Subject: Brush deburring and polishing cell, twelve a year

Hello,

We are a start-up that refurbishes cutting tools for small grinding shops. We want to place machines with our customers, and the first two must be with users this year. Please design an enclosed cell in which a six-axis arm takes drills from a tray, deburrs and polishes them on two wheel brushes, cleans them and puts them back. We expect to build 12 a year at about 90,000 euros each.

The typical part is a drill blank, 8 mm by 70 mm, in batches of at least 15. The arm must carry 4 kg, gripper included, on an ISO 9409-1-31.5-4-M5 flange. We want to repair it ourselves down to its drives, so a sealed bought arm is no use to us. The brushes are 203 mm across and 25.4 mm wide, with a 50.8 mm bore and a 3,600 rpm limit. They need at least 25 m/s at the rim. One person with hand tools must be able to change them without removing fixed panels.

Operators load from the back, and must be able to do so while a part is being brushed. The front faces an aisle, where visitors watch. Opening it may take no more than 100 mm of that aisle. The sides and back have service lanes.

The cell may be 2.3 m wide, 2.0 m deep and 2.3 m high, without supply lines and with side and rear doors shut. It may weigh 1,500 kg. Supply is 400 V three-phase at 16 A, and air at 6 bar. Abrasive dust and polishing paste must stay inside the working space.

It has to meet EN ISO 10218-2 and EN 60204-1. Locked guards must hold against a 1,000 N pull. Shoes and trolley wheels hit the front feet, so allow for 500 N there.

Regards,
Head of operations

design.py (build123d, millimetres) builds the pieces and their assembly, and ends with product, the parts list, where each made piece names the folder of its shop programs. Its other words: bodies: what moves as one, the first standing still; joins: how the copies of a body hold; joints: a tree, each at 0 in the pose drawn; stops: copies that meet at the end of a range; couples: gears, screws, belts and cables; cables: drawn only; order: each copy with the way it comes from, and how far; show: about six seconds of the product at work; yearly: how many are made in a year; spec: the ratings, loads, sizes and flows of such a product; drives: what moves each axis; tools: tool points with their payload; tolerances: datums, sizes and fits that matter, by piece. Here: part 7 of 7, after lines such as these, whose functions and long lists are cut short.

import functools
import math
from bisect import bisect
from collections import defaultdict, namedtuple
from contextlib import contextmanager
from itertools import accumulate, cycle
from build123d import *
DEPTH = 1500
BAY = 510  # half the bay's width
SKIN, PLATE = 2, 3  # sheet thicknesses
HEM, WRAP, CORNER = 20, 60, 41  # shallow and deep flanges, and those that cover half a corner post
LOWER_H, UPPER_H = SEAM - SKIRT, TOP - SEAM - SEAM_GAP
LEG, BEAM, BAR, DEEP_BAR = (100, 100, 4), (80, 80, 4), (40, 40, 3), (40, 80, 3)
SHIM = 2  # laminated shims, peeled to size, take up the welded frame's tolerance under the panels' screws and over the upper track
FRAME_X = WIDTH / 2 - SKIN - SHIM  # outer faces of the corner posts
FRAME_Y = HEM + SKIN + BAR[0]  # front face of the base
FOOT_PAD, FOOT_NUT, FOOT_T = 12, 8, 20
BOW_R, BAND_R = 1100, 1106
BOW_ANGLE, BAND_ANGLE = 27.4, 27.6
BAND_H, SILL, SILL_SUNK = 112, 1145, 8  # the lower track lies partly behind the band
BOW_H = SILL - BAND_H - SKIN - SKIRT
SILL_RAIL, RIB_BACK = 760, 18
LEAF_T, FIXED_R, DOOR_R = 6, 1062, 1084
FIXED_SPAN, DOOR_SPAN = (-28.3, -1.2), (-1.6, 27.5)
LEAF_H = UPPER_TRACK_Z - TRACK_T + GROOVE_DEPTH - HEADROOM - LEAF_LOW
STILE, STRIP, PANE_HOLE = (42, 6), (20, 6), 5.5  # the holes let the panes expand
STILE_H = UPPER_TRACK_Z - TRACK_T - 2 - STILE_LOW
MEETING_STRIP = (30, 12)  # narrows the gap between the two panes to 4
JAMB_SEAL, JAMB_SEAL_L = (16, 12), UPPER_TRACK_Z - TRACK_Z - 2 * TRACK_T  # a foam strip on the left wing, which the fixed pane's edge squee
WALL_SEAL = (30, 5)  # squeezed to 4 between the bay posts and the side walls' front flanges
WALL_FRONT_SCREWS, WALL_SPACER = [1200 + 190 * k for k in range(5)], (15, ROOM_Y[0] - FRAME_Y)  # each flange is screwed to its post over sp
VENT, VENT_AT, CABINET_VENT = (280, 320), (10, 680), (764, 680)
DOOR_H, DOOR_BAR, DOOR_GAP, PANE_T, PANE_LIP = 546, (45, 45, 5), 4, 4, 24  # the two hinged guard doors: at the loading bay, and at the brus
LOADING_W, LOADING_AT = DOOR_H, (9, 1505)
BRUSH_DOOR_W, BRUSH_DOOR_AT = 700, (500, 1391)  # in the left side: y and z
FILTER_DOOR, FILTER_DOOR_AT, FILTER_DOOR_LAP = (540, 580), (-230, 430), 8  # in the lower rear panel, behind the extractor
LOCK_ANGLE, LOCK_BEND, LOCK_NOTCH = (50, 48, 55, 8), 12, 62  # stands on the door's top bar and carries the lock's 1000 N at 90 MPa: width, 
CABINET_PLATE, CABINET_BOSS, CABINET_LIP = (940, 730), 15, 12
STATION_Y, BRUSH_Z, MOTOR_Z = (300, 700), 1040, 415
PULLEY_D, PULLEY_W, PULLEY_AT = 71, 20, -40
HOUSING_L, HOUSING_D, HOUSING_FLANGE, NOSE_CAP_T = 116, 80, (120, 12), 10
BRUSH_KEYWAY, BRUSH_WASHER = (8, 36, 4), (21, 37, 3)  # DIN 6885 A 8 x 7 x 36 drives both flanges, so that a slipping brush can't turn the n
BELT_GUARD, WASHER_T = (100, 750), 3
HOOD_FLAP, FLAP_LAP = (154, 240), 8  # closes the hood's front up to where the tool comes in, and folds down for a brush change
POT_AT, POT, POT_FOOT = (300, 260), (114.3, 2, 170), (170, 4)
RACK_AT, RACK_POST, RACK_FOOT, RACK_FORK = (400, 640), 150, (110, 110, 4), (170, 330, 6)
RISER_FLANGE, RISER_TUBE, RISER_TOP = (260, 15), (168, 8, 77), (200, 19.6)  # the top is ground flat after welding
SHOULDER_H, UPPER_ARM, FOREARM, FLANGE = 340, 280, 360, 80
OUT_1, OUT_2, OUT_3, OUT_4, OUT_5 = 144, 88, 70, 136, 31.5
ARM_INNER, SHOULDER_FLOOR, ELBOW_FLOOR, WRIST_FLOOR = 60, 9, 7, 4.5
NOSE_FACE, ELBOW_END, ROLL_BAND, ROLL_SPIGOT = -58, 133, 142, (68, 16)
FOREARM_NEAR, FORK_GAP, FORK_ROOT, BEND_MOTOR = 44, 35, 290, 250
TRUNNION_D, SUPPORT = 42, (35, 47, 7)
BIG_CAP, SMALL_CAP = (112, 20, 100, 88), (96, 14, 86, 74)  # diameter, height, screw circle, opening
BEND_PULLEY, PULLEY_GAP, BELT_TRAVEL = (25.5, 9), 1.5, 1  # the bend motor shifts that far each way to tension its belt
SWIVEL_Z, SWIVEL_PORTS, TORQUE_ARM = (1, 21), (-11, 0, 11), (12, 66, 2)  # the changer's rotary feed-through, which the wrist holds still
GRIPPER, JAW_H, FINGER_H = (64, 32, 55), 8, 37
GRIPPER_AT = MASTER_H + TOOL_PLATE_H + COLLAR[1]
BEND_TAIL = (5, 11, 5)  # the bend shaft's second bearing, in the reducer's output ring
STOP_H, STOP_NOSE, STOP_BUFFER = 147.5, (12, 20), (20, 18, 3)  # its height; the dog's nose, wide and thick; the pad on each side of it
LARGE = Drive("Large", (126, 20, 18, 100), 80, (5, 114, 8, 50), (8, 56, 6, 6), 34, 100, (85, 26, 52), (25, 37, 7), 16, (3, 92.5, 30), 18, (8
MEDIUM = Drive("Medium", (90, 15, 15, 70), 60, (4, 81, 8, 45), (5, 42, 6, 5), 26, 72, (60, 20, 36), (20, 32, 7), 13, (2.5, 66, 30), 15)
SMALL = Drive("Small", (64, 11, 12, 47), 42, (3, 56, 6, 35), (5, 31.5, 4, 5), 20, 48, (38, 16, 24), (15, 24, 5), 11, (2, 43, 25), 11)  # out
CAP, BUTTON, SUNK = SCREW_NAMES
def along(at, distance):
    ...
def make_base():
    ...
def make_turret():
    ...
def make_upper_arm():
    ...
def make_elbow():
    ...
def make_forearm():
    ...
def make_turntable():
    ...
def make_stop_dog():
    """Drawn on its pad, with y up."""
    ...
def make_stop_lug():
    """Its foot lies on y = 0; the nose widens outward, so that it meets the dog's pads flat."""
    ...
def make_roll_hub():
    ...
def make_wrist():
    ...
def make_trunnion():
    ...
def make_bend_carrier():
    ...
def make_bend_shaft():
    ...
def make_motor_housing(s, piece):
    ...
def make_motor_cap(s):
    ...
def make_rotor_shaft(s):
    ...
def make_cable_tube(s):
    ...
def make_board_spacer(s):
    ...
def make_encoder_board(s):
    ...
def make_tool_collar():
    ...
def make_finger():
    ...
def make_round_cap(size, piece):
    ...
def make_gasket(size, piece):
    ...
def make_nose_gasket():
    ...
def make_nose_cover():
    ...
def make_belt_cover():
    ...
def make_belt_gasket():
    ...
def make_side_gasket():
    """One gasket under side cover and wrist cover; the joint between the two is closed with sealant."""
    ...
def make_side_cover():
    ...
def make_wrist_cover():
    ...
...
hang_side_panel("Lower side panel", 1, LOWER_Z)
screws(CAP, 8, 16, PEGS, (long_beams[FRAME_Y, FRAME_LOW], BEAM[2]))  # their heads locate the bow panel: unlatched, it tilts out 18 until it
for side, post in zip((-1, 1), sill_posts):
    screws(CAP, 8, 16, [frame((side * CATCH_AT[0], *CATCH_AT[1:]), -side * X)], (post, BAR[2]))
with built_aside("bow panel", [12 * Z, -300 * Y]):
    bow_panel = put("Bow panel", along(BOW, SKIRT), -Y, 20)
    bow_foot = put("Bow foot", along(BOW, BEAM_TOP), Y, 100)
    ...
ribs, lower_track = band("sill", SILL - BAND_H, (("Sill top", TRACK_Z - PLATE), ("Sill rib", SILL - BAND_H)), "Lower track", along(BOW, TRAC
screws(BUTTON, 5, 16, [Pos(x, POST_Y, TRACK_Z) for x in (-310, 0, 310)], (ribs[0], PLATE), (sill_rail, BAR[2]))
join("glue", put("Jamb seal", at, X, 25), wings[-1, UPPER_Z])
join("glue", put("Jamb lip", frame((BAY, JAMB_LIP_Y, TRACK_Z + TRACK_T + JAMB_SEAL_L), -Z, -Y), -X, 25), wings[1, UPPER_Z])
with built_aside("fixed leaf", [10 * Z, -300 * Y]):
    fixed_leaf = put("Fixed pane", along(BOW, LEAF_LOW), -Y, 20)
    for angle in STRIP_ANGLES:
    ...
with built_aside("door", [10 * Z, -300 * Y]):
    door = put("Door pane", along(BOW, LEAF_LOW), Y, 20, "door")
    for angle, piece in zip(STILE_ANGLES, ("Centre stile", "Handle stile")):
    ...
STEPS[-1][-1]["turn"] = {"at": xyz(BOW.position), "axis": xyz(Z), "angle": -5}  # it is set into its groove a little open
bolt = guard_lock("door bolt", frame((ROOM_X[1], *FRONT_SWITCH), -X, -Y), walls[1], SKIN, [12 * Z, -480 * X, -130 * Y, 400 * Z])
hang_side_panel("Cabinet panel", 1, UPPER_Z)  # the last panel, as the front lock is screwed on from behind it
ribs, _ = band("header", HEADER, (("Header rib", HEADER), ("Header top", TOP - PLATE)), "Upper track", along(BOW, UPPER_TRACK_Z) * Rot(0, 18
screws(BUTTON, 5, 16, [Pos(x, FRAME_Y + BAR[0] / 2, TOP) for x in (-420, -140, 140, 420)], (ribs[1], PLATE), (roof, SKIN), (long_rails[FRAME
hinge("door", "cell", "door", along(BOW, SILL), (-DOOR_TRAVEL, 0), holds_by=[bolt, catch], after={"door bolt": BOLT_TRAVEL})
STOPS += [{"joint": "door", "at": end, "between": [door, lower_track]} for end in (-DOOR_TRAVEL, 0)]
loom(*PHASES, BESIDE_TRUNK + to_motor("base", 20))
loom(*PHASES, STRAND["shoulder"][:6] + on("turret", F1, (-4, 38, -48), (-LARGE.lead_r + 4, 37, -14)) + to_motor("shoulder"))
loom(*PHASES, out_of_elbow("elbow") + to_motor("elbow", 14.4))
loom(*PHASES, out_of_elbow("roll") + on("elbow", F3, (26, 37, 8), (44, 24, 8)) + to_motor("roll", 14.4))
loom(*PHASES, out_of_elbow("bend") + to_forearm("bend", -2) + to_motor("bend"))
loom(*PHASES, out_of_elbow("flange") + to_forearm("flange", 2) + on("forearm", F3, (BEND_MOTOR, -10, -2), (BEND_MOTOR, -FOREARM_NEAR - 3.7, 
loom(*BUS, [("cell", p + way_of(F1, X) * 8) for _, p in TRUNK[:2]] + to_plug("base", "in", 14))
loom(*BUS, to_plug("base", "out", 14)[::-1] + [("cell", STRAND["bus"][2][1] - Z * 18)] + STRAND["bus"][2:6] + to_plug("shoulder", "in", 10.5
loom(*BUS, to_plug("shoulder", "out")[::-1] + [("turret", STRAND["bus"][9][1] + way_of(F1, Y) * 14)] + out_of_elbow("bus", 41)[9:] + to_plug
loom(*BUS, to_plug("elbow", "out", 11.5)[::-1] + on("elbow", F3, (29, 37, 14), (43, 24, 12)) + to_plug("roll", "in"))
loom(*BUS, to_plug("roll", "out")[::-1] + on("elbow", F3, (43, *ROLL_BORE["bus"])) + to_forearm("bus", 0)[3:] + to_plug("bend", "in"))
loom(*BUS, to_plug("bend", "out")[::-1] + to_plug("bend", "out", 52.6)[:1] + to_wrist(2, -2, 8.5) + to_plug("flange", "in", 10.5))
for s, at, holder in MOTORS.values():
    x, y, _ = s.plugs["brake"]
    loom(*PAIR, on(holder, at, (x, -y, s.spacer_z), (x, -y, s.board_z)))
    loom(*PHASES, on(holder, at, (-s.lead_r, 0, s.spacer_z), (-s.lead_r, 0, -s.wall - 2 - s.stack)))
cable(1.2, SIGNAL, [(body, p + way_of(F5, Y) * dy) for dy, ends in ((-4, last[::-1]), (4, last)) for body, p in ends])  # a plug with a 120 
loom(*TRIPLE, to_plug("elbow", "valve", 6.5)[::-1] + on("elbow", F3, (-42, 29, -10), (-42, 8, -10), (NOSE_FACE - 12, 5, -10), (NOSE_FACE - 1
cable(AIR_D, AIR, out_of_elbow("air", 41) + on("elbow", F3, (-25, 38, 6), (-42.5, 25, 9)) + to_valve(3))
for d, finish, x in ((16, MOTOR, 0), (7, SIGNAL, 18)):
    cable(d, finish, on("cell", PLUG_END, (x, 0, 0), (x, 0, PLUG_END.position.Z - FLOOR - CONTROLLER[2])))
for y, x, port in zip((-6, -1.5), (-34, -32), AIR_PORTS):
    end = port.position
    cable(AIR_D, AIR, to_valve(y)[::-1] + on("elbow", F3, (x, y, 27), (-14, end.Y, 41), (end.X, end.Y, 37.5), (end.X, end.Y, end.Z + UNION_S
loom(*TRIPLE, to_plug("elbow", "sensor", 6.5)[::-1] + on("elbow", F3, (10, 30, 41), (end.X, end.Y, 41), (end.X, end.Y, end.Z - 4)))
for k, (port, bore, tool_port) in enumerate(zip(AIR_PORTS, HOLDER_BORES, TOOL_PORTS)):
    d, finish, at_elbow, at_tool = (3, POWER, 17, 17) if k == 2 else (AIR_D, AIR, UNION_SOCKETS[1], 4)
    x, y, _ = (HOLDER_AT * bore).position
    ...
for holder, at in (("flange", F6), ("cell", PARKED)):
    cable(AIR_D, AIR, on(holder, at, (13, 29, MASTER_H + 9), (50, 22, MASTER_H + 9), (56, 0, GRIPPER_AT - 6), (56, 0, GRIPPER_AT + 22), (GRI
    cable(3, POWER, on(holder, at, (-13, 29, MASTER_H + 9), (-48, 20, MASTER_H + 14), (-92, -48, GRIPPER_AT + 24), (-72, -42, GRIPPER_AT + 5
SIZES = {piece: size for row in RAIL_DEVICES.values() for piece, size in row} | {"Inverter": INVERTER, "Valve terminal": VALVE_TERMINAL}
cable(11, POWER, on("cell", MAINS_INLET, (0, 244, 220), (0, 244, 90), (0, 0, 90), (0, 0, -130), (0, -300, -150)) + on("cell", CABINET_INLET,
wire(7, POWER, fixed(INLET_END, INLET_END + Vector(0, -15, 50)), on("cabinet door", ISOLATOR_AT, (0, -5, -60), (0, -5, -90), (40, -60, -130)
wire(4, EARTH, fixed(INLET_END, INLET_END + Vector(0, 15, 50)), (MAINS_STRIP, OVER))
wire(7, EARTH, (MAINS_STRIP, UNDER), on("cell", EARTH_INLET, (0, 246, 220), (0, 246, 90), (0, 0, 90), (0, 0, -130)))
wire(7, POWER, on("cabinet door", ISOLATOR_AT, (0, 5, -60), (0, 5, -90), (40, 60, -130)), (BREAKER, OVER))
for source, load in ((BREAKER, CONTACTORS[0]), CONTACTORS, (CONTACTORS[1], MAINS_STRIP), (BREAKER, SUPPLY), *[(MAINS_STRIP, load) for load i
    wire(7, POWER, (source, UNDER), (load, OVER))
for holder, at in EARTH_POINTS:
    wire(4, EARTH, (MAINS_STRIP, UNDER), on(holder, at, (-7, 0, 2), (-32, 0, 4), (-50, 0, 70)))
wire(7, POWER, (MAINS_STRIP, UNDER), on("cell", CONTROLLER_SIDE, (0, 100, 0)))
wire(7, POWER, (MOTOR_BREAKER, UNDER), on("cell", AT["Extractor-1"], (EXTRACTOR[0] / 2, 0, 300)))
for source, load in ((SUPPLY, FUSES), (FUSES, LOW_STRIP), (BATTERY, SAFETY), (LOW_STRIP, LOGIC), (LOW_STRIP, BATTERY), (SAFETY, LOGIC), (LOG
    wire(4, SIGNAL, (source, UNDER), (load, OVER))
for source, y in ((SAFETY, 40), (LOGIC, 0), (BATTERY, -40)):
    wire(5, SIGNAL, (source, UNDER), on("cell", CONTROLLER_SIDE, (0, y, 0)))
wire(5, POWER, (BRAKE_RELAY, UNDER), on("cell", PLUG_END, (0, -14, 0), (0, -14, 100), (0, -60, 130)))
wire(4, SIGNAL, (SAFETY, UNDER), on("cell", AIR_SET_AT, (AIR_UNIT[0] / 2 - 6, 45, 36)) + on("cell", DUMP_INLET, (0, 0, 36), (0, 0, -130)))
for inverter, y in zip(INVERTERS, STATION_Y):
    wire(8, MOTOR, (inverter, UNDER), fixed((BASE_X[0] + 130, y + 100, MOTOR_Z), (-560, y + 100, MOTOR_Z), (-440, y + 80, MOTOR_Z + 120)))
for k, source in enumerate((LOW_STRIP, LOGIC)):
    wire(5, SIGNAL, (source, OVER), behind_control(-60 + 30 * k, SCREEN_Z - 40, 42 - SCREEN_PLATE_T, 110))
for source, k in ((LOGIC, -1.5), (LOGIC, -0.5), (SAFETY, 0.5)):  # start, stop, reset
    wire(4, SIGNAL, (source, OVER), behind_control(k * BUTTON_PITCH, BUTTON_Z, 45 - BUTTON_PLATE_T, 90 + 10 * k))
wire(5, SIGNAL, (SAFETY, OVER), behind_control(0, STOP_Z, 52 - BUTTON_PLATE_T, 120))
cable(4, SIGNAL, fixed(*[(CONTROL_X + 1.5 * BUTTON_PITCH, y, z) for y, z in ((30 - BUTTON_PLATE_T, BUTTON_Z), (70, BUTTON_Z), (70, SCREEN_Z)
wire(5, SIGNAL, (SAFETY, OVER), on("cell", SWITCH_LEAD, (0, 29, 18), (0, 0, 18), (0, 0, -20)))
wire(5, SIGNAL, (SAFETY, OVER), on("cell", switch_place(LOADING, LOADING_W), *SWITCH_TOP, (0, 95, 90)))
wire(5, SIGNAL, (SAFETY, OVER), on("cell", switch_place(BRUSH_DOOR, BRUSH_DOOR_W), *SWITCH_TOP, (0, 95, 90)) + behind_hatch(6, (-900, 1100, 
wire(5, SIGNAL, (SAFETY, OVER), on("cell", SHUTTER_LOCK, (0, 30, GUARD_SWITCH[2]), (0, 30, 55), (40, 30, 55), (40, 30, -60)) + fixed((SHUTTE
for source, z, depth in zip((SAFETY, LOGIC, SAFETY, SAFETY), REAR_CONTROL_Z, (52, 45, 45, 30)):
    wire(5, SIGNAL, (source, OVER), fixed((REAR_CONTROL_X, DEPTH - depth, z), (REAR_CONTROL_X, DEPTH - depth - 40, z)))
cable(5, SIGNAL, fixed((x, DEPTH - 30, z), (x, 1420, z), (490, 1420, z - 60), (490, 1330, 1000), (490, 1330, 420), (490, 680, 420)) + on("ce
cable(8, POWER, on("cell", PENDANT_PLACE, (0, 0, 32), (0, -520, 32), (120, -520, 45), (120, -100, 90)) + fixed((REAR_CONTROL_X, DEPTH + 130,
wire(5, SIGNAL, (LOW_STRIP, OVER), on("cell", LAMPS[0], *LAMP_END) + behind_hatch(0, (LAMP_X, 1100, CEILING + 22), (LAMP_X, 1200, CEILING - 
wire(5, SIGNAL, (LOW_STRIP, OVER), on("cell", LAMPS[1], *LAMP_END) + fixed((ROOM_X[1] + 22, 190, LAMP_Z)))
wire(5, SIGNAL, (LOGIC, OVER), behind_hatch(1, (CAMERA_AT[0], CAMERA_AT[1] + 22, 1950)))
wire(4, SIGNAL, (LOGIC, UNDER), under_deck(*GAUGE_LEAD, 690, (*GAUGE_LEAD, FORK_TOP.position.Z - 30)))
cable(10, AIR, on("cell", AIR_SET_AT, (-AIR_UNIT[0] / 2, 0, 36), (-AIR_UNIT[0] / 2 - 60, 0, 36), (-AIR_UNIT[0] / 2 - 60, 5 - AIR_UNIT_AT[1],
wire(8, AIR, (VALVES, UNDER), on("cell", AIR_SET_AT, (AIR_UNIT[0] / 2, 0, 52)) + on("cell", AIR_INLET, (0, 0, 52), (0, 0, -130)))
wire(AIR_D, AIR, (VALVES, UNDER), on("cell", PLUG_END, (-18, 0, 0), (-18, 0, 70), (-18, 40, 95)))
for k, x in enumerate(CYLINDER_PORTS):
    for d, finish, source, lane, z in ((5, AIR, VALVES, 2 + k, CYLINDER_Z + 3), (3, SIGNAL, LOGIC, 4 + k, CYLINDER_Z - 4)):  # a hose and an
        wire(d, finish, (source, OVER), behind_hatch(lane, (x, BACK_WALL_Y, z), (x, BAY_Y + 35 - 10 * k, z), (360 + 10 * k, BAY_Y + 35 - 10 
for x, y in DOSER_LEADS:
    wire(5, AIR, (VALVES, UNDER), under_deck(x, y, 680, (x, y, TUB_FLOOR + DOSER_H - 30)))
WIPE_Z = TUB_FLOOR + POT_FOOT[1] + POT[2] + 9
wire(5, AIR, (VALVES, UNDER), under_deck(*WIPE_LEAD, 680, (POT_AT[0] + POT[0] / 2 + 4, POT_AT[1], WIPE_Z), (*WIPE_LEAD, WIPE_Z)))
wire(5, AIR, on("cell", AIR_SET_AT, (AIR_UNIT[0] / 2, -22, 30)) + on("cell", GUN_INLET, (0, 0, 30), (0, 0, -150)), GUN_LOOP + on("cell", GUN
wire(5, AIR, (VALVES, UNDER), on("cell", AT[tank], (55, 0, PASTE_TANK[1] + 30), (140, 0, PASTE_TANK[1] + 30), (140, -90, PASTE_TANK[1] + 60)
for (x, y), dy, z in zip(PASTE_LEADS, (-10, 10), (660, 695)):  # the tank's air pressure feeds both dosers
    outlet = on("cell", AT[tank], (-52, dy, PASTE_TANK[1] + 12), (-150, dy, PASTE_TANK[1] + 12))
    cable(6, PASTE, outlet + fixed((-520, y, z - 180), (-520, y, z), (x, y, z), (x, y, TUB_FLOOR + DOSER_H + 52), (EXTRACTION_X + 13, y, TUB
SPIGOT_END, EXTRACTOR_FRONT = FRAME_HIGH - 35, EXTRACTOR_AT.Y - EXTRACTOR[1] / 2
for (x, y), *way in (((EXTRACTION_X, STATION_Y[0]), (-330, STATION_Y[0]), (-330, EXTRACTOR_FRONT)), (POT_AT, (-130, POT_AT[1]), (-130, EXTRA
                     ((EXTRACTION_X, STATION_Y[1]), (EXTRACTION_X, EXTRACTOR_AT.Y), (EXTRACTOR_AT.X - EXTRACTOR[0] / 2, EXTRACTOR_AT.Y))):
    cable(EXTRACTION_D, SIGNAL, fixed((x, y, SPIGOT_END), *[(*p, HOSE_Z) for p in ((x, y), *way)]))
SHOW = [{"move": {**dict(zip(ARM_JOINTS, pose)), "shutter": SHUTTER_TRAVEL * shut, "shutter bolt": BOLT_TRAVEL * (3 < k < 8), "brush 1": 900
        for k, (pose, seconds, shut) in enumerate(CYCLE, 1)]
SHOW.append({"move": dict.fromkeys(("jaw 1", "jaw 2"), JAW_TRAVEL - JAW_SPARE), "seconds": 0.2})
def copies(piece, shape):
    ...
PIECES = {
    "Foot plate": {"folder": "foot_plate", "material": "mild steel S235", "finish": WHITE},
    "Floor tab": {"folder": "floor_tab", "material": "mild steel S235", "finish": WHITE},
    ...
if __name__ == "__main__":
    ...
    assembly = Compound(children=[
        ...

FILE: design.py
        *copies("Belt guard", make_belt_guard()),  # Belt guard
        *copies("Hood", make_hood()),  # Hood
        *copies("Hood flap", make_plate(*HOOD_FLAP, PANE_T, 4, "Hood flap")),  # Hood flap
        *copies("Riser flange", make_disc(*RISER_FLANGE, "Riser flange")),  # Riser flange
        *copies("Riser tube", make_pipe(RISER_TUBE, "Riser tube")),  # Riser tube
        *copies("Riser top", make_plate(RISER_TOP[0], RISER_TOP[0], RISER_TOP[1], 20, "Riser top")),  # Riser top
        *copies("Harness plate", make_harness_plate()),  # Harness plate
        *copies("Pot foot", make_disc(*POT_FOOT, "Pot foot")),  # Pot foot
        *copies("Pot", make_pipe(POT, "Pot")),  # Pot
        *copies("Rack foot", make_plate(RACK_FOOT[0], RACK_FOOT[1], RACK_FOOT[2], 8, "Rack foot")),  # Rack foot
        *copies("Rack post", make_tube(BAR, RACK_POST, "Rack post")),  # Rack post
        *copies("Rack fork", make_rack_fork()),  # Rack fork
        *copies("Nest", make_nest()),  # Nest
        *copies("Mounting plate", make_mounting_plate()),  # Mounting plate
        *copies("Cabinet plate", make_plate(*CABINET_PLATE, PLATE, 5, "Cabinet plate")),  # Cabinet plate
        *copies("Roof", make_vented_sheet(2 * FRAME_X - 2, DEPTH - 2 * FRAME_Y, ROOF_AT, [VENT_AT, CABINET_VENT], "Roof")),  # Roof
        *copies("Lower side panel", make_side_panel(LOWER_H, "Lower side panel")),  # Lower side panel
        *copies("Upper side panel", make_side_panel(UPPER_H, "Upper side panel")),  # Upper side panel
        *copies("Cabinet panel", make_side_panel(UPPER_H, "Cabinet panel")),  # Cabinet panel
        *copies("Left lower wing", make_lower_wing(-1, "Left lower wing")),  # Left lower wing
        *copies("Right lower wing", make_lower_wing(1, "Right lower wing")),  # Right lower wing
        *copies("Left upper wing", make_upper_wing(-1, "Left upper wing")),  # Left upper wing
        *copies("Control wing", make_upper_wing(1, "Control wing")),  # Control wing
        *copies("Screen plate", make_screen_plate()),  # Screen plate
        *copies("Button plate", make_button_plate()),  # Button plate
        *copies("Lower rear panel", make_rear_panel(LOWER_H, "Lower rear panel")),  # Lower rear panel
        *copies("Upper rear panel", make_rear_panel(UPPER_H, "Upper rear panel")),  # Upper rear panel
        *copies("Door bar", make_door_bar(DOOR_H, "Door bar")),  # Door bar
        *copies("Long door bar", make_door_bar(BRUSH_DOOR_W, "Long door bar")),  # Long door bar
        *copies("Loading pane", make_pane(LOADING_W, "Loading pane")),  # Loading pane
        *copies("Brush pane", make_pane(BRUSH_DOOR_W, "Brush pane")),  # Brush pane
        *copies("Lock angle", make_angle(*LOCK_ANGLE, "Lock angle", LOCK_BEND)),  # Lock angle
        *copies("Filter door", make_plate(*FILTER_DOOR, PANE_T, 5, "Filter door")),  # Filter door
        *copies("Filter keeper", make_filter_keeper()),  # Filter keeper
        *copies("Bow panel", make_rolled(BOW_R, SKIN, (-BOW_ANGLE, BOW_ANGLE), BOW_H, "Bow panel")),  # Bow panel
        *copies("Band", make_rolled(BAND_R, SKIN, (-BAND_ANGLE, BAND_ANGLE), BAND_H, "Band")),  # Band
        *copies("Bow foot", make_rib(BOW_R, BAY - 20, FRAME_Y + 65, "Bow foot")),  # Bow foot
        *copies("Bow rib", make_rib(BOW_R, BAY - 20, RIB_BACK, "Bow rib")),  # Bow rib
        *copies("Bow hook", make_bow_hook()),  # Bow hook
        *copies("Sill top", make_rib(BAND_R, BAY - 6, WRAP, "Sill top")),  # Sill top
        *copies("Sill rib", make_rib(BAND_R, BAY - 6, RIB_BACK, "Sill rib")),  # Sill rib
        *copies("Header rib", make_rib(BAND_R, BAY - 6, WRAP, "Header rib")),  # Header rib
        *copies("Header top", make_rib(BAND_R, BAY - 6, FRAME_Y + BAR[0], "Header top")),  # Header top
        *copies("Latch keeper", make_angle(50, 18, 18, SKIN, "Latch keeper")),  # Latch keeper
        *copies("Lower track", make_track(1, "Lower track")),  # Lower track
        *copies("Upper track", make_track(-1, "Upper track")),  # Upper track
        *copies("Fixed pane", make_rolled(FIXED_R, LEAF_T, FIXED_SPAN, LEAF_H, "Fixed pane")),  # Fixed pane
        *copies("Door pane", make_rolled(DOOR_R, LEAF_T, DOOR_SPAN, LEAF_H, "Door pane")),  # Door pane
        *copies("Strip", make_bar(STRIP, STILE_H, "Strip")),  # Strip
        *copies("Meeting strip", make_bar(MEETING_STRIP, STILE_H, "Meeting strip")),  # Meeting strip
        *copies("Actuator bracket", make_actuator_bracket()),  # Actuator bracket
        *copies("Centre stile", make_bar(STILE, STILE_H, "Centre stile")),  # Centre stile
        *copies("Handle stile", make_bar(STILE, STILE_H, "Handle stile")),  # Handle stile
        *copies("Stile cap", make_plate(STILE[0], 30, PLATE, 2, "Stile cap")),  # Stile cap
        *copies("Spacer", make_spacer()),  # Spacer
        *copies("Base", make_base()),  # Base
        *copies("Turret", make_turret()),  # Turret
        *copies("Upper arm", make_upper_arm()),  # Upper arm
        *copies("Elbow", make_elbow()),  # Elbow
        *copies("Forearm", make_forearm()),  # Forearm
        *copies("Turntable", make_turntable()),  # Turntable
        *copies("Stop dog", make_stop_dog()),  # Stop dog
        *copies("Stop lug", make_stop_lug()),  # Stop lug
        *copies("Roll hub", make_roll_hub()),  # Roll hub
        *copies("Wrist", make_wrist()),  # Wrist
        *copies("Trunnion", make_trunnion()),  # Trunnion
        *copies("Torque arm", make_plate(*TORQUE_ARM, 3, "Torque arm")),  # Torque arm
        *copies("Bend carrier", make_bend_carrier()),  # Bend carrier
        *copies("Bend shaft", make_bend_shaft()),  # Bend shaft
        *copies("Bend motor housing", make_motor_housing(SMALL, "Bend motor housing")),  # Bend motor housing
        *copies("Tool collar", make_tool_collar()),  # Tool collar
        *copies("Finger", make_finger()),  # Finger
        *copies("Big cap", make_round_cap(BIG_CAP, "Big cap")),  # Big cap
        *copies("Small cap", make_round_cap(SMALL_CAP, "Small cap")),  # Small cap
        *copies("Nose cover", make_nose_cover()),  # Nose cover
        *copies("Belt cover", make_belt_cover()),  # Belt cover
        *copies("Side cover", make_side_cover()),  # Side cover
        *copies("Wrist cover", make_wrist_cover()),  # Wrist cover
        *copies("Big gasket", make_gasket(BIG_CAP, "Big gasket")),  # Big gasket
        *copies("Small gasket", make_gasket(SMALL_CAP, "Small gasket")),  # Small gasket
        *copies("Nose gasket", make_nose_gasket()),  # Nose gasket
        *copies("Belt gasket", make_belt_gasket()),  # Belt gasket
        *copies("Side gasket", make_side_gasket()),  # Side gasket
        *copies("Large motor housing", make_motor_housing(LARGE, "Large motor housing")),  # Large motor housing
        *copies("Large motor cap", make_motor_cap(LARGE)),  # Large motor cap
        *copies("Large rotor shaft", make_rotor_shaft(LARGE)),  # Large rotor shaft
        *copies("Large cable tube", make_cable_tube(LARGE)),  # Large cable tube
        *copies("Large board spacer", make_board_spacer(LARGE)),  # Large board spacer
        *copies("Large encoder board", make_encoder_board(LARGE)),  # Large encoder board
        *copies("Large fixed race", make_fixed_race(LARGE)),  # Large fixed race
        *copies("Large circular spline", make_circular_spline(LARGE)),  # Large circular spline
        *copies("Large output ring", make_output_ring(LARGE)),  # Large output ring
        *copies("Large flexspline", make_flexspline(LARGE)),  # Large flexspline
        *copies("Large lip seal", make_lip_seal(LARGE)),  # Large lip seal
        *copies("Large wave generator", make_wave_generator(LARGE)),  # Large wave generator
        *copies("Large stator", make_stator(LARGE)),  # Large stator
        *copies("Large rotor", make_rotor(LARGE)),  # Large rotor
        *copies("Large brake", make_brake(LARGE)),  # Large brake
        *copies("Large brake disc", make_brake_disc(LARGE)),  # Large brake disc
        *copies("Large encoder ring", make_encoder_ring(LARGE)),  # Large encoder ring
        *copies("Medium motor housing", make_motor_housing(MEDIUM, "Medium motor housing")),  # Medium motor housing
        *copies("Medium motor cap", make_motor_cap(MEDIUM)),  # Medium motor cap
        *copies("Medium rotor shaft", make_rotor_shaft(MEDIUM)),  # Medium rotor shaft
        *copies("Medium cable tube", make_cable_tube(MEDIUM)),  # Medium cable tube
        *copies("Medium board spacer", make_board_spacer(MEDIUM)),  # Medium board spacer
        *copies("Medium encoder board", make_encoder_board(MEDIUM)),  # Medium encoder board
        *copies("Medium fixed race", make_fixed_race(MEDIUM)),  # Medium fixed race
        *copies("Medium circular spline", make_circular_spline(MEDIUM)),  # Medium circular spline
        *copies("Medium output ring", make_output_ring(MEDIUM)),  # Medium output ring
        *copies("Medium flexspline", make_flexspline(MEDIUM)),  # Medium flexspline
        *copies("Medium lip seal", make_lip_seal(MEDIUM)),  # Medium lip seal
        *copies("Medium wave generator", make_wave_generator(MEDIUM)),  # Medium wave generator
        *copies("Medium stator", make_stator(MEDIUM)),  # Medium stator
        *copies("Medium rotor", make_rotor(MEDIUM)),  # Medium rotor
        *copies("Medium brake", make_brake(MEDIUM)),  # Medium brake
        *copies("Medium brake disc", make_brake_disc(MEDIUM)),  # Medium brake disc
        *copies("Medium encoder ring", make_encoder_ring(MEDIUM)),  # Medium encoder ring
        *copies("Small motor housing", make_motor_housing(SMALL, "Small motor housing")),  # Small motor housing
        *copies("Small motor cap", make_motor_cap(SMALL)),  # Small motor cap
        *copies("Small rotor shaft", make_rotor_shaft(SMALL)),  # Small rotor shaft
        *copies("Small cable tube", make_cable_tube(SMALL)),  # Small cable tube
        *copies("Small board spacer", make_board_spacer(SMALL)),  # Small board spacer
        *copies("Small encoder board", make_encoder_board(SMALL)),  # Small encoder board
        *copies("Small fixed race", make_fixed_race(SMALL)),  # Small fixed race
        *copies("Small circular spline", make_circular_spline(SMALL)),  # Small circular spline
        *copies("Small output ring", make_output_ring(SMALL)),  # Small output ring
        *copies("Small flexspline", make_flexspline(SMALL)),  # Small flexspline
        *copies("Small lip seal", make_lip_seal(SMALL)),  # Small lip seal

        *copies("Small wave generator", make_wave_generator(SMALL)),  # Small wave generator
        *copies("Small stator", make_stator(SMALL)),  # Small stator
        *copies("Small rotor", make_rotor(SMALL)),  # Small rotor
        *copies("Small brake", make_brake(SMALL)),  # Small brake
        *copies("Small brake disc", make_brake_disc(SMALL)),  # Small brake disc
        *copies("Small encoder ring", make_encoder_ring(SMALL)),  # Small encoder ring
        *copies("6805 inner ring", make_inner_ring(25, 37, 7)),  # 6805 inner ring
        *copies("6805 outer ring", make_outer_ring(25, 37, 7)),  # 6805 outer ring
        *copies("6804 inner ring", make_inner_ring(20, 32, 7)),  # 6804 inner ring
        *copies("6804 outer ring", make_outer_ring(20, 32, 7)),  # 6804 outer ring
        *copies("6802 inner ring", make_inner_ring(15, 24, 5)),  # 6802 inner ring
        *copies("6802 outer ring", make_outer_ring(15, 24, 5)),  # 6802 outer ring
        *copies("685 inner ring", make_inner_ring(*BEND_TAIL)),  # 685 inner ring
        *copies("685 outer ring", make_outer_ring(*BEND_TAIL)),  # 685 outer ring
        *copies("6204 inner ring", make_inner_ring(*TAIL_BEARING)),  # 6204 inner ring
        *copies("6204 outer ring", make_outer_ring(*TAIL_BEARING)),  # 6204 outer ring
        *copies("7205 inner ring", make_inner_ring(*NOSE_BEARING)),  # 7205 inner ring
        *copies("7205 outer ring", make_outer_ring(*NOSE_BEARING)),  # 7205 outer ring
        *copies("61807 inner ring", make_inner_ring(*SUPPORT)),  # 61807 inner ring
        *copies("61807 outer ring", make_outer_ring(*SUPPORT)),  # 61807 outer ring
        *copies("Dowel 3x8", make_pin(3, 8)),  # Dowel 3x8
        *copies("Dowel 4x10", make_pin(4, 10)),  # Dowel 4x10
        *copies("Dowel 5x10", make_pin(5, 10)),  # Dowel 5x10
        *copies("Dowel 6x10", make_pin(6, 10)),  # Dowel 6x10
        *copies("Dowel 8x20", make_pin(8, 20)),  # Dowel 8x20
        *copies("Dowel 10x30", make_pin(10, 30)),  # Dowel 10x30
        *copies("Stop buffer", make_box(STOP_BUFFER, 1, "Stop buffer")),  # Stop buffer
        *copies("Bend pulley", make_bend_pulley(1.5)),  # Bend pulley
        *copies("Plain pulley", make_bend_pulley(0)),  # Plain pulley
        *copies("Bend belt", make_belt(FOREARM - BEND_MOTOR, BEND_PULLEY[0], 1, 6)),  # Bend belt
        *copies("Changer master", make_changer_master()),  # Changer master
        *copies("Swivel ring", make_swivel_ring()),  # Swivel ring
        *copies("Changer plate", make_changer_plate()),  # Changer plate
        *copies("Gripper", make_gripper()),  # Gripper
        *copies("Jaw", make_jaw()),  # Jaw
        *copies("Drill blank", make_drill_blank()),  # Drill blank
        *copies("Push fitting", make_push_fitting()),  # Push fitting
        *copies("Bulkhead union", make_bulkhead_union()),  # Bulkhead union
        *copies("Sensor socket", make_sensor_socket()),  # Sensor socket
        *copies("Hose holder", make_hose_holder()),  # Hose holder
        *copies("Gripper valve", make_gripper_valve()),  # Gripper valve
        *copies("Levelling foot", make_levelling_foot()),  # Levelling foot
        *copies("Thin nut M16", make_nut(16, 24, FOOT_NUT)),  # Thin nut M16
        *copies("Arm controller", make_footed_case(CONTROLLER, "Arm controller")),  # Arm controller
        *copies("Extractor", make_footed_case(EXTRACTOR, "Extractor")),  # Extractor
        *copies("Hose spigot", make_hose_spigot()),  # Hose spigot
        *copies("Lamp", make_lamp()),  # Lamp
        *copies("Guard switch", make_guard_switch()),  # Guard switch
        *copies("Lock bolt", make_lock_bolt()),  # Lock bolt
        *copies("Actuator", make_actuator()),  # Actuator
        *copies("Pull", make_pull()),  # Pull
        *copies("Rivet nut M4", make_rivet_nut(4)),  # Rivet nut M4
        *copies("Rivet nut M5", make_rivet_nut(5)),  # Rivet nut M5
        *copies("Rivet nut M6", make_rivet_nut(6)),  # Rivet nut M6
        *copies("Rivet nut M8", make_rivet_nut(8)),  # Rivet nut M8
        *copies("Set screw", make_set_screw(4, 8)),  # Set screw
        *copies("Washer M3", sleeve(3.2, 7, 0, 0.5)),  # Washer M3
        *copies("Earth stud", make_stud(6, 16)),  # Earth stud
        *copies("Nut M6", make_nut(6, 10, 5.2)),  # Nut M6
        *copies("Nut M8", make_nut(8, 13, 6.8)),  # Nut M8
        *copies("Shim", sleeve(5.5, 15, 0, SHIM)),  # Shim
        *copies("Wall spacer", sleeve(5.5, WALL_SPACER[0], 0, WALL_SPACER[1])),  # Wall spacer
        *copies("Lead bush", make_lead_bush(LARGE)),  # Lead bush
        *copies("Short lead bush", make_lead_bush(SMALL)),  # Short lead bush
        *copies("Motor socket", make_motor_socket()),  # Motor socket
        *copies("Motor plug", make_motor_plug()),  # Motor plug
        *copies("Gland nut", make_nut(20, 26, 6)),  # Gland nut
        *copies("Spindle grommet", make_grommet(HOUSING_D - 0.6, HOUSING_D + 8, SKIN)),  # Spindle grommet
        *copies("Harness socket", make_harness_socket()),  # Harness socket
        *copies("Harness plug", make_harness_plug()),  # Harness plug
        *copies("Blow gun", make_blow_gun()),  # Blow gun
        *copies("Rodless cylinder", make_rodless_cylinder()),  # Rodless cylinder
        *copies("Slider", make_slider()),  # Slider
        *copies("Bin", make_bin()),  # Bin
        *copies("Camera", make_camera()),  # Camera
        *copies("Locknut", make_locknut()),  # Locknut
        *copies("Shaft seal", sleeve(31.6, 45.2, 0, 7, 0.5)),  # Shaft seal
        *copies("Brush motor", make_brush_motor()),  # Brush motor
        *copies("Motor rotor", make_motor_rotor()),  # Motor rotor
        *copies("Washer M6", sleeve(6.4, 17, 0, WASHER_T)),  # Washer M6
        *copies("Key", make_key(*KEYWAYS[0], 6)),  # Key
        *copies("Brush key", make_key(*KEYWAYS[1], 7)),  # Brush key
        *copies("Pulley", make_pulley()),  # Pulley
        *copies("Spindle belt", make_belt(BRUSH_Z - MOTOR_Z, PULLEY_D, 3, 13)),  # Spindle belt
        *copies("Brush", make_brush()),  # Brush
        *copies("Lock nut M20", make_nut(20, 30, 18, 6)),  # Lock nut M20
        *copies("Washer M20", sleeve(*BRUSH_WASHER[:2], 0, BRUSH_WASHER[2])),  # Washer M20
        *copies("Paste doser", make_doser()),  # Paste doser
        *copies("Paste tank", make_paste_tank()),  # Paste tank
        *copies("Air wipe", make_air_wipe()),  # Air wipe
        *copies("Cabinet", make_cabinet()),  # Cabinet
        *copies("Cabinet door", make_cabinet_door()),  # Cabinet door
        *copies("Entry plate", make_entry_plate()),  # Entry plate
        *copies("Length gauge", make_length_gauge()),  # Length gauge
        *copies("DIN rail", make_din_rail()),  # DIN rail
        *copies("Breaker", make_rail_device(SIZES["Breaker"])),  # Breaker
        *copies("Contactor", make_rail_device(SIZES["Contactor"])),  # Contactor
        *copies("Power supply", make_rail_device(SIZES["Power supply"])),  # Power supply
        *copies("Terminal block", make_rail_device(SIZES["Terminal block"])),  # Terminal block
        *copies("Safety controller", make_rail_device(SIZES["Safety controller"])),  # Safety controller
        *copies("Brake relay", make_rail_device(SIZES["Brake relay"])),  # Brake relay
        *copies("Logic controller", make_rail_device(SIZES["Logic controller"])),  # Logic controller
        *copies("Motor breaker", make_rail_device(SIZES["Motor breaker"])),  # Motor breaker
        *copies("Fuse module", make_rail_device(SIZES["Fuse module"])),  # Fuse module
        *copies("Buffer battery", make_rail_device(SIZES["Buffer battery"])),  # Buffer battery
        *copies("Inverter", make_footed_case(INVERTER, "Inverter")),  # Inverter
        *copies("Valve terminal", make_footed_case(VALVE_TERMINAL, "Valve terminal")),  # Valve terminal
        *copies("Air service unit", make_air_unit()),  # Air service unit
        *copies("Isolator", make_isolator()),  # Isolator
        *copies("Ring nut", sleeve(22, 29, 0, 6, 0.4)),  # Ring nut
        *copies("Stud", make_stud(4, 12)),  # Stud
        *copies("Nut M4", make_nut(4, 7, 3.2)),  # Nut M4
        *copies("Touch panel", make_touch_panel()),  # Touch panel
        *copies("Display", make_display()),  # Display
        *copies("Green button", make_button()),  # Green button
        *copies("Green lens", make_lens()),  # Green lens
        *copies("Red button", make_button()),  # Red button
        *copies("Red lens", make_lens()),  # Red lens
        *copies("Black button", make_button()),  # Black button
        *copies("Black lens", make_lens()),  # Black lens
        *copies("USB socket", make_usb_socket()),  # USB socket
        *copies("Stop button", make_stop_button()),  # Stop button
        *copies("Mushroom", make_mushroom()),  # Mushroom
        *copies("Mode key", make_mode_key()),  # Mode key
        *copies("Pendant socket", make_pendant_socket()),  # Pendant socket
        *copies("Pendant", make_pendant()),  # Pendant
        *copies("Pendant holder", make_pendant_holder()),  # Pendant holder
        *copies("Fixed leaf", make_fixed_leaf()),  # Fixed leaf
        *copies("Moving leaf", make_moving_leaf()),  # Moving leaf
        *copies("Latch", make_latch()),  # Latch
        *copies("Latch insert", make_latch_insert()),  # Latch insert
        *copies("Latch cam", make_latch_cam()),  # Latch cam
        *copies("Harness grommet", make_grommet(16, LARGE.tube + 12, SHOULDER_FLOOR)),  # Harness grommet
        *copies("Roll grommet", make_grommet(9, SMALL.tube + 5, ROLL_BAND - OUT_4)),  # Roll grommet
        *copies("Grommet", make_grommet(6, 12, SKIN)),  # Grommet
        *copies("Wall seal", make_box((*WALL_SEAL, ROOM_H), 1, "Wall seal")),  # Wall seal
        *copies("Jamb seal", make_box((*JAMB_SEAL, JAMB_SEAL_L), 2, "Jamb seal")),  # Jamb seal
        *copies("Jamb lip", make_jamb_lip()),  # Jamb lip
        *copies("Door seal", make_door_seal()),  # Door seal
        *copies("Cable gland", make_gland(12)),  # Cable gland
        *copies("Panel clip", make_box(PANEL_CLIP, 1, "Panel clip")),  # Panel clip
        *copies("Earth lug", sleeve(6.4, 14, 0, LUG_T)),  # Earth lug
        *copies("Handle", make_handle()),  # Handle
        *copies("Knob", make_knob()),  # Knob
        *copies("Button screw M3x10", make_screw(BUTTON, 3, 10)),  # Button screw M3x10
        *copies("Button screw M3x12", make_screw(BUTTON, 3, 12)),  # Button screw M3x12
        *copies("Button screw M3x20", make_screw(BUTTON, 3, 20)),  # Button screw M3x20
        *copies("Button screw M3x6", make_screw(BUTTON, 3, 6)),  # Button screw M3x6
        *copies("Button screw M4x10", make_screw(BUTTON, 4, 10)),  # Button screw M4x10
        *copies("Button screw M4x12", make_screw(BUTTON, 4, 12)),  # Button screw M4x12
        *copies("Button screw M4x16", make_screw(BUTTON, 4, 16)),  # Button screw M4x16
        *copies("Button screw M4x20", make_screw(BUTTON, 4, 20)),  # Button screw M4x20
        *copies("Button screw M4x30", make_screw(BUTTON, 4, 30)),  # Button screw M4x30
        *copies("Button screw M4x8", make_screw(BUTTON, 4, 8)),  # Button screw M4x8
        *copies("Button screw M5x10", make_screw(BUTTON, 5, 10)),  # Button screw M5x10
        *copies("Button screw M5x12", make_screw(BUTTON, 5, 12)),  # Button screw M5x12
        *copies("Button screw M5x16", make_screw(BUTTON, 5, 16)),  # Button screw M5x16
        *copies("Button screw M5x20", make_screw(BUTTON, 5, 20)),  # Button screw M5x20
        *copies("Button screw M5x25", make_screw(BUTTON, 5, 25)),  # Button screw M5x25
        *copies("Button screw M5x35", make_screw(BUTTON, 5, 35)),  # Button screw M5x35
        *copies("Button screw M6x16", make_screw(BUTTON, 6, 16)),  # Button screw M6x16
        *copies("Button screw M6x40", make_screw(BUTTON, 6, 40)),  # Button screw M6x40
        *copies("Cap screw M12x35", make_screw(CAP, 12, 35)),  # Cap screw M12x35
        *copies("Cap screw M2.5x12", make_screw(CAP, 2.5, 12)),  # Cap screw M2.5x12
        *copies("Cap screw M2.5x30", make_screw(CAP, 2.5, 30)),  # Cap screw M2.5x30
        *copies("Cap screw M2x12", make_screw(CAP, 2, 12)),  # Cap screw M2x12
        *copies("Cap screw M2x25", make_screw(CAP, 2, 25)),  # Cap screw M2x25
        *copies("Cap screw M3x12", make_screw(CAP, 3, 12)),  # Cap screw M3x12
        *copies("Cap screw M3x20", make_screw(CAP, 3, 20)),  # Cap screw M3x20
        *copies("Cap screw M3x25", make_screw(CAP, 3, 25)),  # Cap screw M3x25
        *copies("Cap screw M3x30", make_screw(CAP, 3, 30)),  # Cap screw M3x30
        *copies("Cap screw M3x35", make_screw(CAP, 3, 35)),  # Cap screw M3x35
        *copies("Cap screw M4x25", make_screw(CAP, 4, 25)),  # Cap screw M4x25
        *copies("Cap screw M4x35", make_screw(CAP, 4, 35)),  # Cap screw M4x35
        *copies("Cap screw M4x45", make_screw(CAP, 4, 45)),  # Cap screw M4x45
        *copies("Cap screw M5x16", make_screw(CAP, 5, 16)),  # Cap screw M5x16
        *copies("Cap screw M5x20", make_screw(CAP, 5, 20)),  # Cap screw M5x20
        *copies("Cap screw M5x25", make_screw(CAP, 5, 25)),  # Cap screw M5x25
        *copies("Cap screw M5x50", make_screw(CAP, 5, 50)),  # Cap screw M5x50
        *copies("Cap screw M6x16", make_screw(CAP, 6, 16)),  # Cap screw M6x16
        *copies("Cap screw M6x25", make_screw(CAP, 6, 25)),  # Cap screw M6x25
        *copies("Cap screw M6x40", make_screw(CAP, 6, 40)),  # Cap screw M6x40
        *copies("Cap screw M8x16", make_screw(CAP, 8, 16)),  # Cap screw M8x16
        *copies("Cap screw M8x25", make_screw(CAP, 8, 25)),  # Cap screw M8x25
        *copies("Cap screw M8x30", make_screw(CAP, 8, 30)),  # Cap screw M8x30
        *copies("Cap screw M8x35", make_screw(CAP, 8, 35)),  # Cap screw M8x35
        *copies("Cap screw M8x50", make_screw(CAP, 8, 50)),  # Cap screw M8x50
        *copies("Countersunk screw M3x16", make_screw(SUNK, 3, 16)),  # Countersunk screw M3x16
        *copies("Countersunk screw M4x12", make_screw(SUNK, 4, 12)),  # Countersunk screw M4x12
        *copies("Countersunk screw M4x16", make_screw(SUNK, 4, 16)),  # Countersunk screw M4x16
        *copies("Countersunk screw M4x25", make_screw(SUNK, 4, 25)),  # Countersunk screw M4x25
        *copies("Countersunk screw M5x20", make_screw(SUNK, 5, 20)),  # Countersunk screw M5x20
        *copies("Countersunk screw M6x16", make_screw(SUNK, 6, 16)),  # Countersunk screw M6x16
        *copies("Countersunk screw M6x20", make_screw(SUNK, 6, 20)),  # Countersunk screw M6x20
        *copies("Countersunk screw M8x35", make_screw(SUNK, 8, 35)),  # Countersunk screw M8x35
    ])

product = {
    "name": "Robotic brush polishing cell",
    "yearly": 12,
    "pieces": PIECES,

    "bodies": dict(BODIES),
    "joins": JOINS,
    "joints": JOINTS,
    "stops": STOPS,
    "couples": COUPLES,
    "drives": DRIVES,
    "tolerances": {"together": [["Base", "Stop dog"]]},  # a matched pair, marked with one number
    "tools": [{"on": "Changer master-1", "at": xyz(along(F6, GRIPPER_AT + GRIPPER[2]).position), "payload_kg": 4}],
    # Supply rails
    #   400 V 3 phase 16 A: gland, cabinet, isolator in its door, breaker, two safety contactors in series, mains strip; cable 11 is 5 x 2.5 mm2, cables 7 are 4 x 1.5 mm2
    #   earth: the supply's earth core and a second one of 10 mm2 land on the mains strip; green leads go on to the frame, the cabinet, its door and its plate,
    #     the mounting plate and each panel that a 400 V cable passes; a core goes to every motor
    #   24 V 10 A: power supply, fed ahead of the contactors, through four electronic fuses to the low-voltage strip; cables 3 to 5
    #   24 V buffered: the battery module feeds the arm controller's logic and the joint boards' bus, which so count the motors' turns through every stop and
    #     for a day without mains. The counts are then stored, with the brakes shut; if an angle differs at the next start, that joint is mastered at its marks
    #   24 V for the brakes, 1.7 A: from the battery module through the brake relay, which cuts both poles, to a pair of its own in the harness
    #   air 6 bar: service unit outside on the rear panel, with lockable shut-off and dump valve; gland, valve terminal; hoses 4 to 10. The blow gun is tapped ahead of the dump valve
    #   paste: a 5 litre tank under 4 bar, with a 6 mm hose to each doser
    # Loads and their drivers
    #   six arm motors, 0.9 to 4 A, 12 A peak: the six servo drives of the arm controller; cable 16 to the connector under the deck, then three orange cores
    #     and an earth, 0.5 mm2, through the hollow shafts to a plug on each motor. Every core of the arm's harness is insulated for 600 V
    #   six encoders: a joint board each, on one bus (24 V 0.15 A with the tool valves, RS-485) from the arm controller. Each board has two sensors and two counters, whose telegrams
    #     the controller compares; if they differ, it stops the arm
    #   six brakes (24 V, 0.15 to 0.4 A): the brake pair, and in series with it a switch on each joint board. The controller tests both ways of shutting them at each start
    #   two tool valves 24 V 1 W (open the gripper, release the changer): outputs of the elbow's joint board; their air comes up the harness, and goes on
    #     through a bulkhead union and a blue hose each
    #   jaw sensor: through changer and swivel ring, and by the lead beside the hoses, to an input of the elbow's joint board
    #   two brush motors, 3.2 A: an inverter each, cable 8 with thermistor pair; extractor with its fan, 2.4 A: motor breaker, cable 7
    #   shutter, paste tank and dosers, air wipe: valve terminal, switched by the logic controller
    #   touch panel, start, stop and door buttons, camera, length gauge, the cylinder's end switches: logic controller; two lamps: low-voltage strip
    #   four lock solenoids 24 V 6 W, brake relay, contactors, dump valve, reset button, mode key: safety controller, which the battery module also feeds
    #   teach pendant: its socket in the rear panel; enabling switch and stop button to the safety controller, keys and screen to the arm controller
    # Stop circuit
    #   the three stop buttons and the four guard switches, two channels each, go to the safety controller. It has arm controller and inverters
    #   brake to a stop in under a second, drops the brake relay, takes their torque off, drops both contactors and dumps the air; brakes, gripper, changer and locks close
    #   by their springs, and only the reset button lets the cell start again. Front door and brush door are unlocked only when arm and brushes stand still; so is the
    #   loading door, unless the shutter's own switch reports it shut and bolted. The shutter is unbolted, and has air, only while the loading door is locked.
    #   The arm controller's safe zones keep arm and tool 50 from panes, walls and shutter, and open the hatch to them only while the loading door is locked
    # Modes, by the key
    #   manual, for teaching and mastering: with the doors open the brushes stay off, and the arm moves at 250 mm/s at most while the enabling switch is held
    #   brake release, also without mains: the drives stay off, and the one brake whose axis key is pressed opens while the enabling switch is held
    "cables": CABLES,
    "order": GROUPS + STEPS[0],
    "show": SHOW,
    "spec": {"grams": 1300000, "volts": 400, "watts": 6500,
             "flows": [{"of": "air", "bar": 0.02, "in": [*POT_AT, WIPE_Z], "out": [*POT_AT, SPIGOT_END + 3], "bore": 40}]},  # extraction from the cleaning pot
}
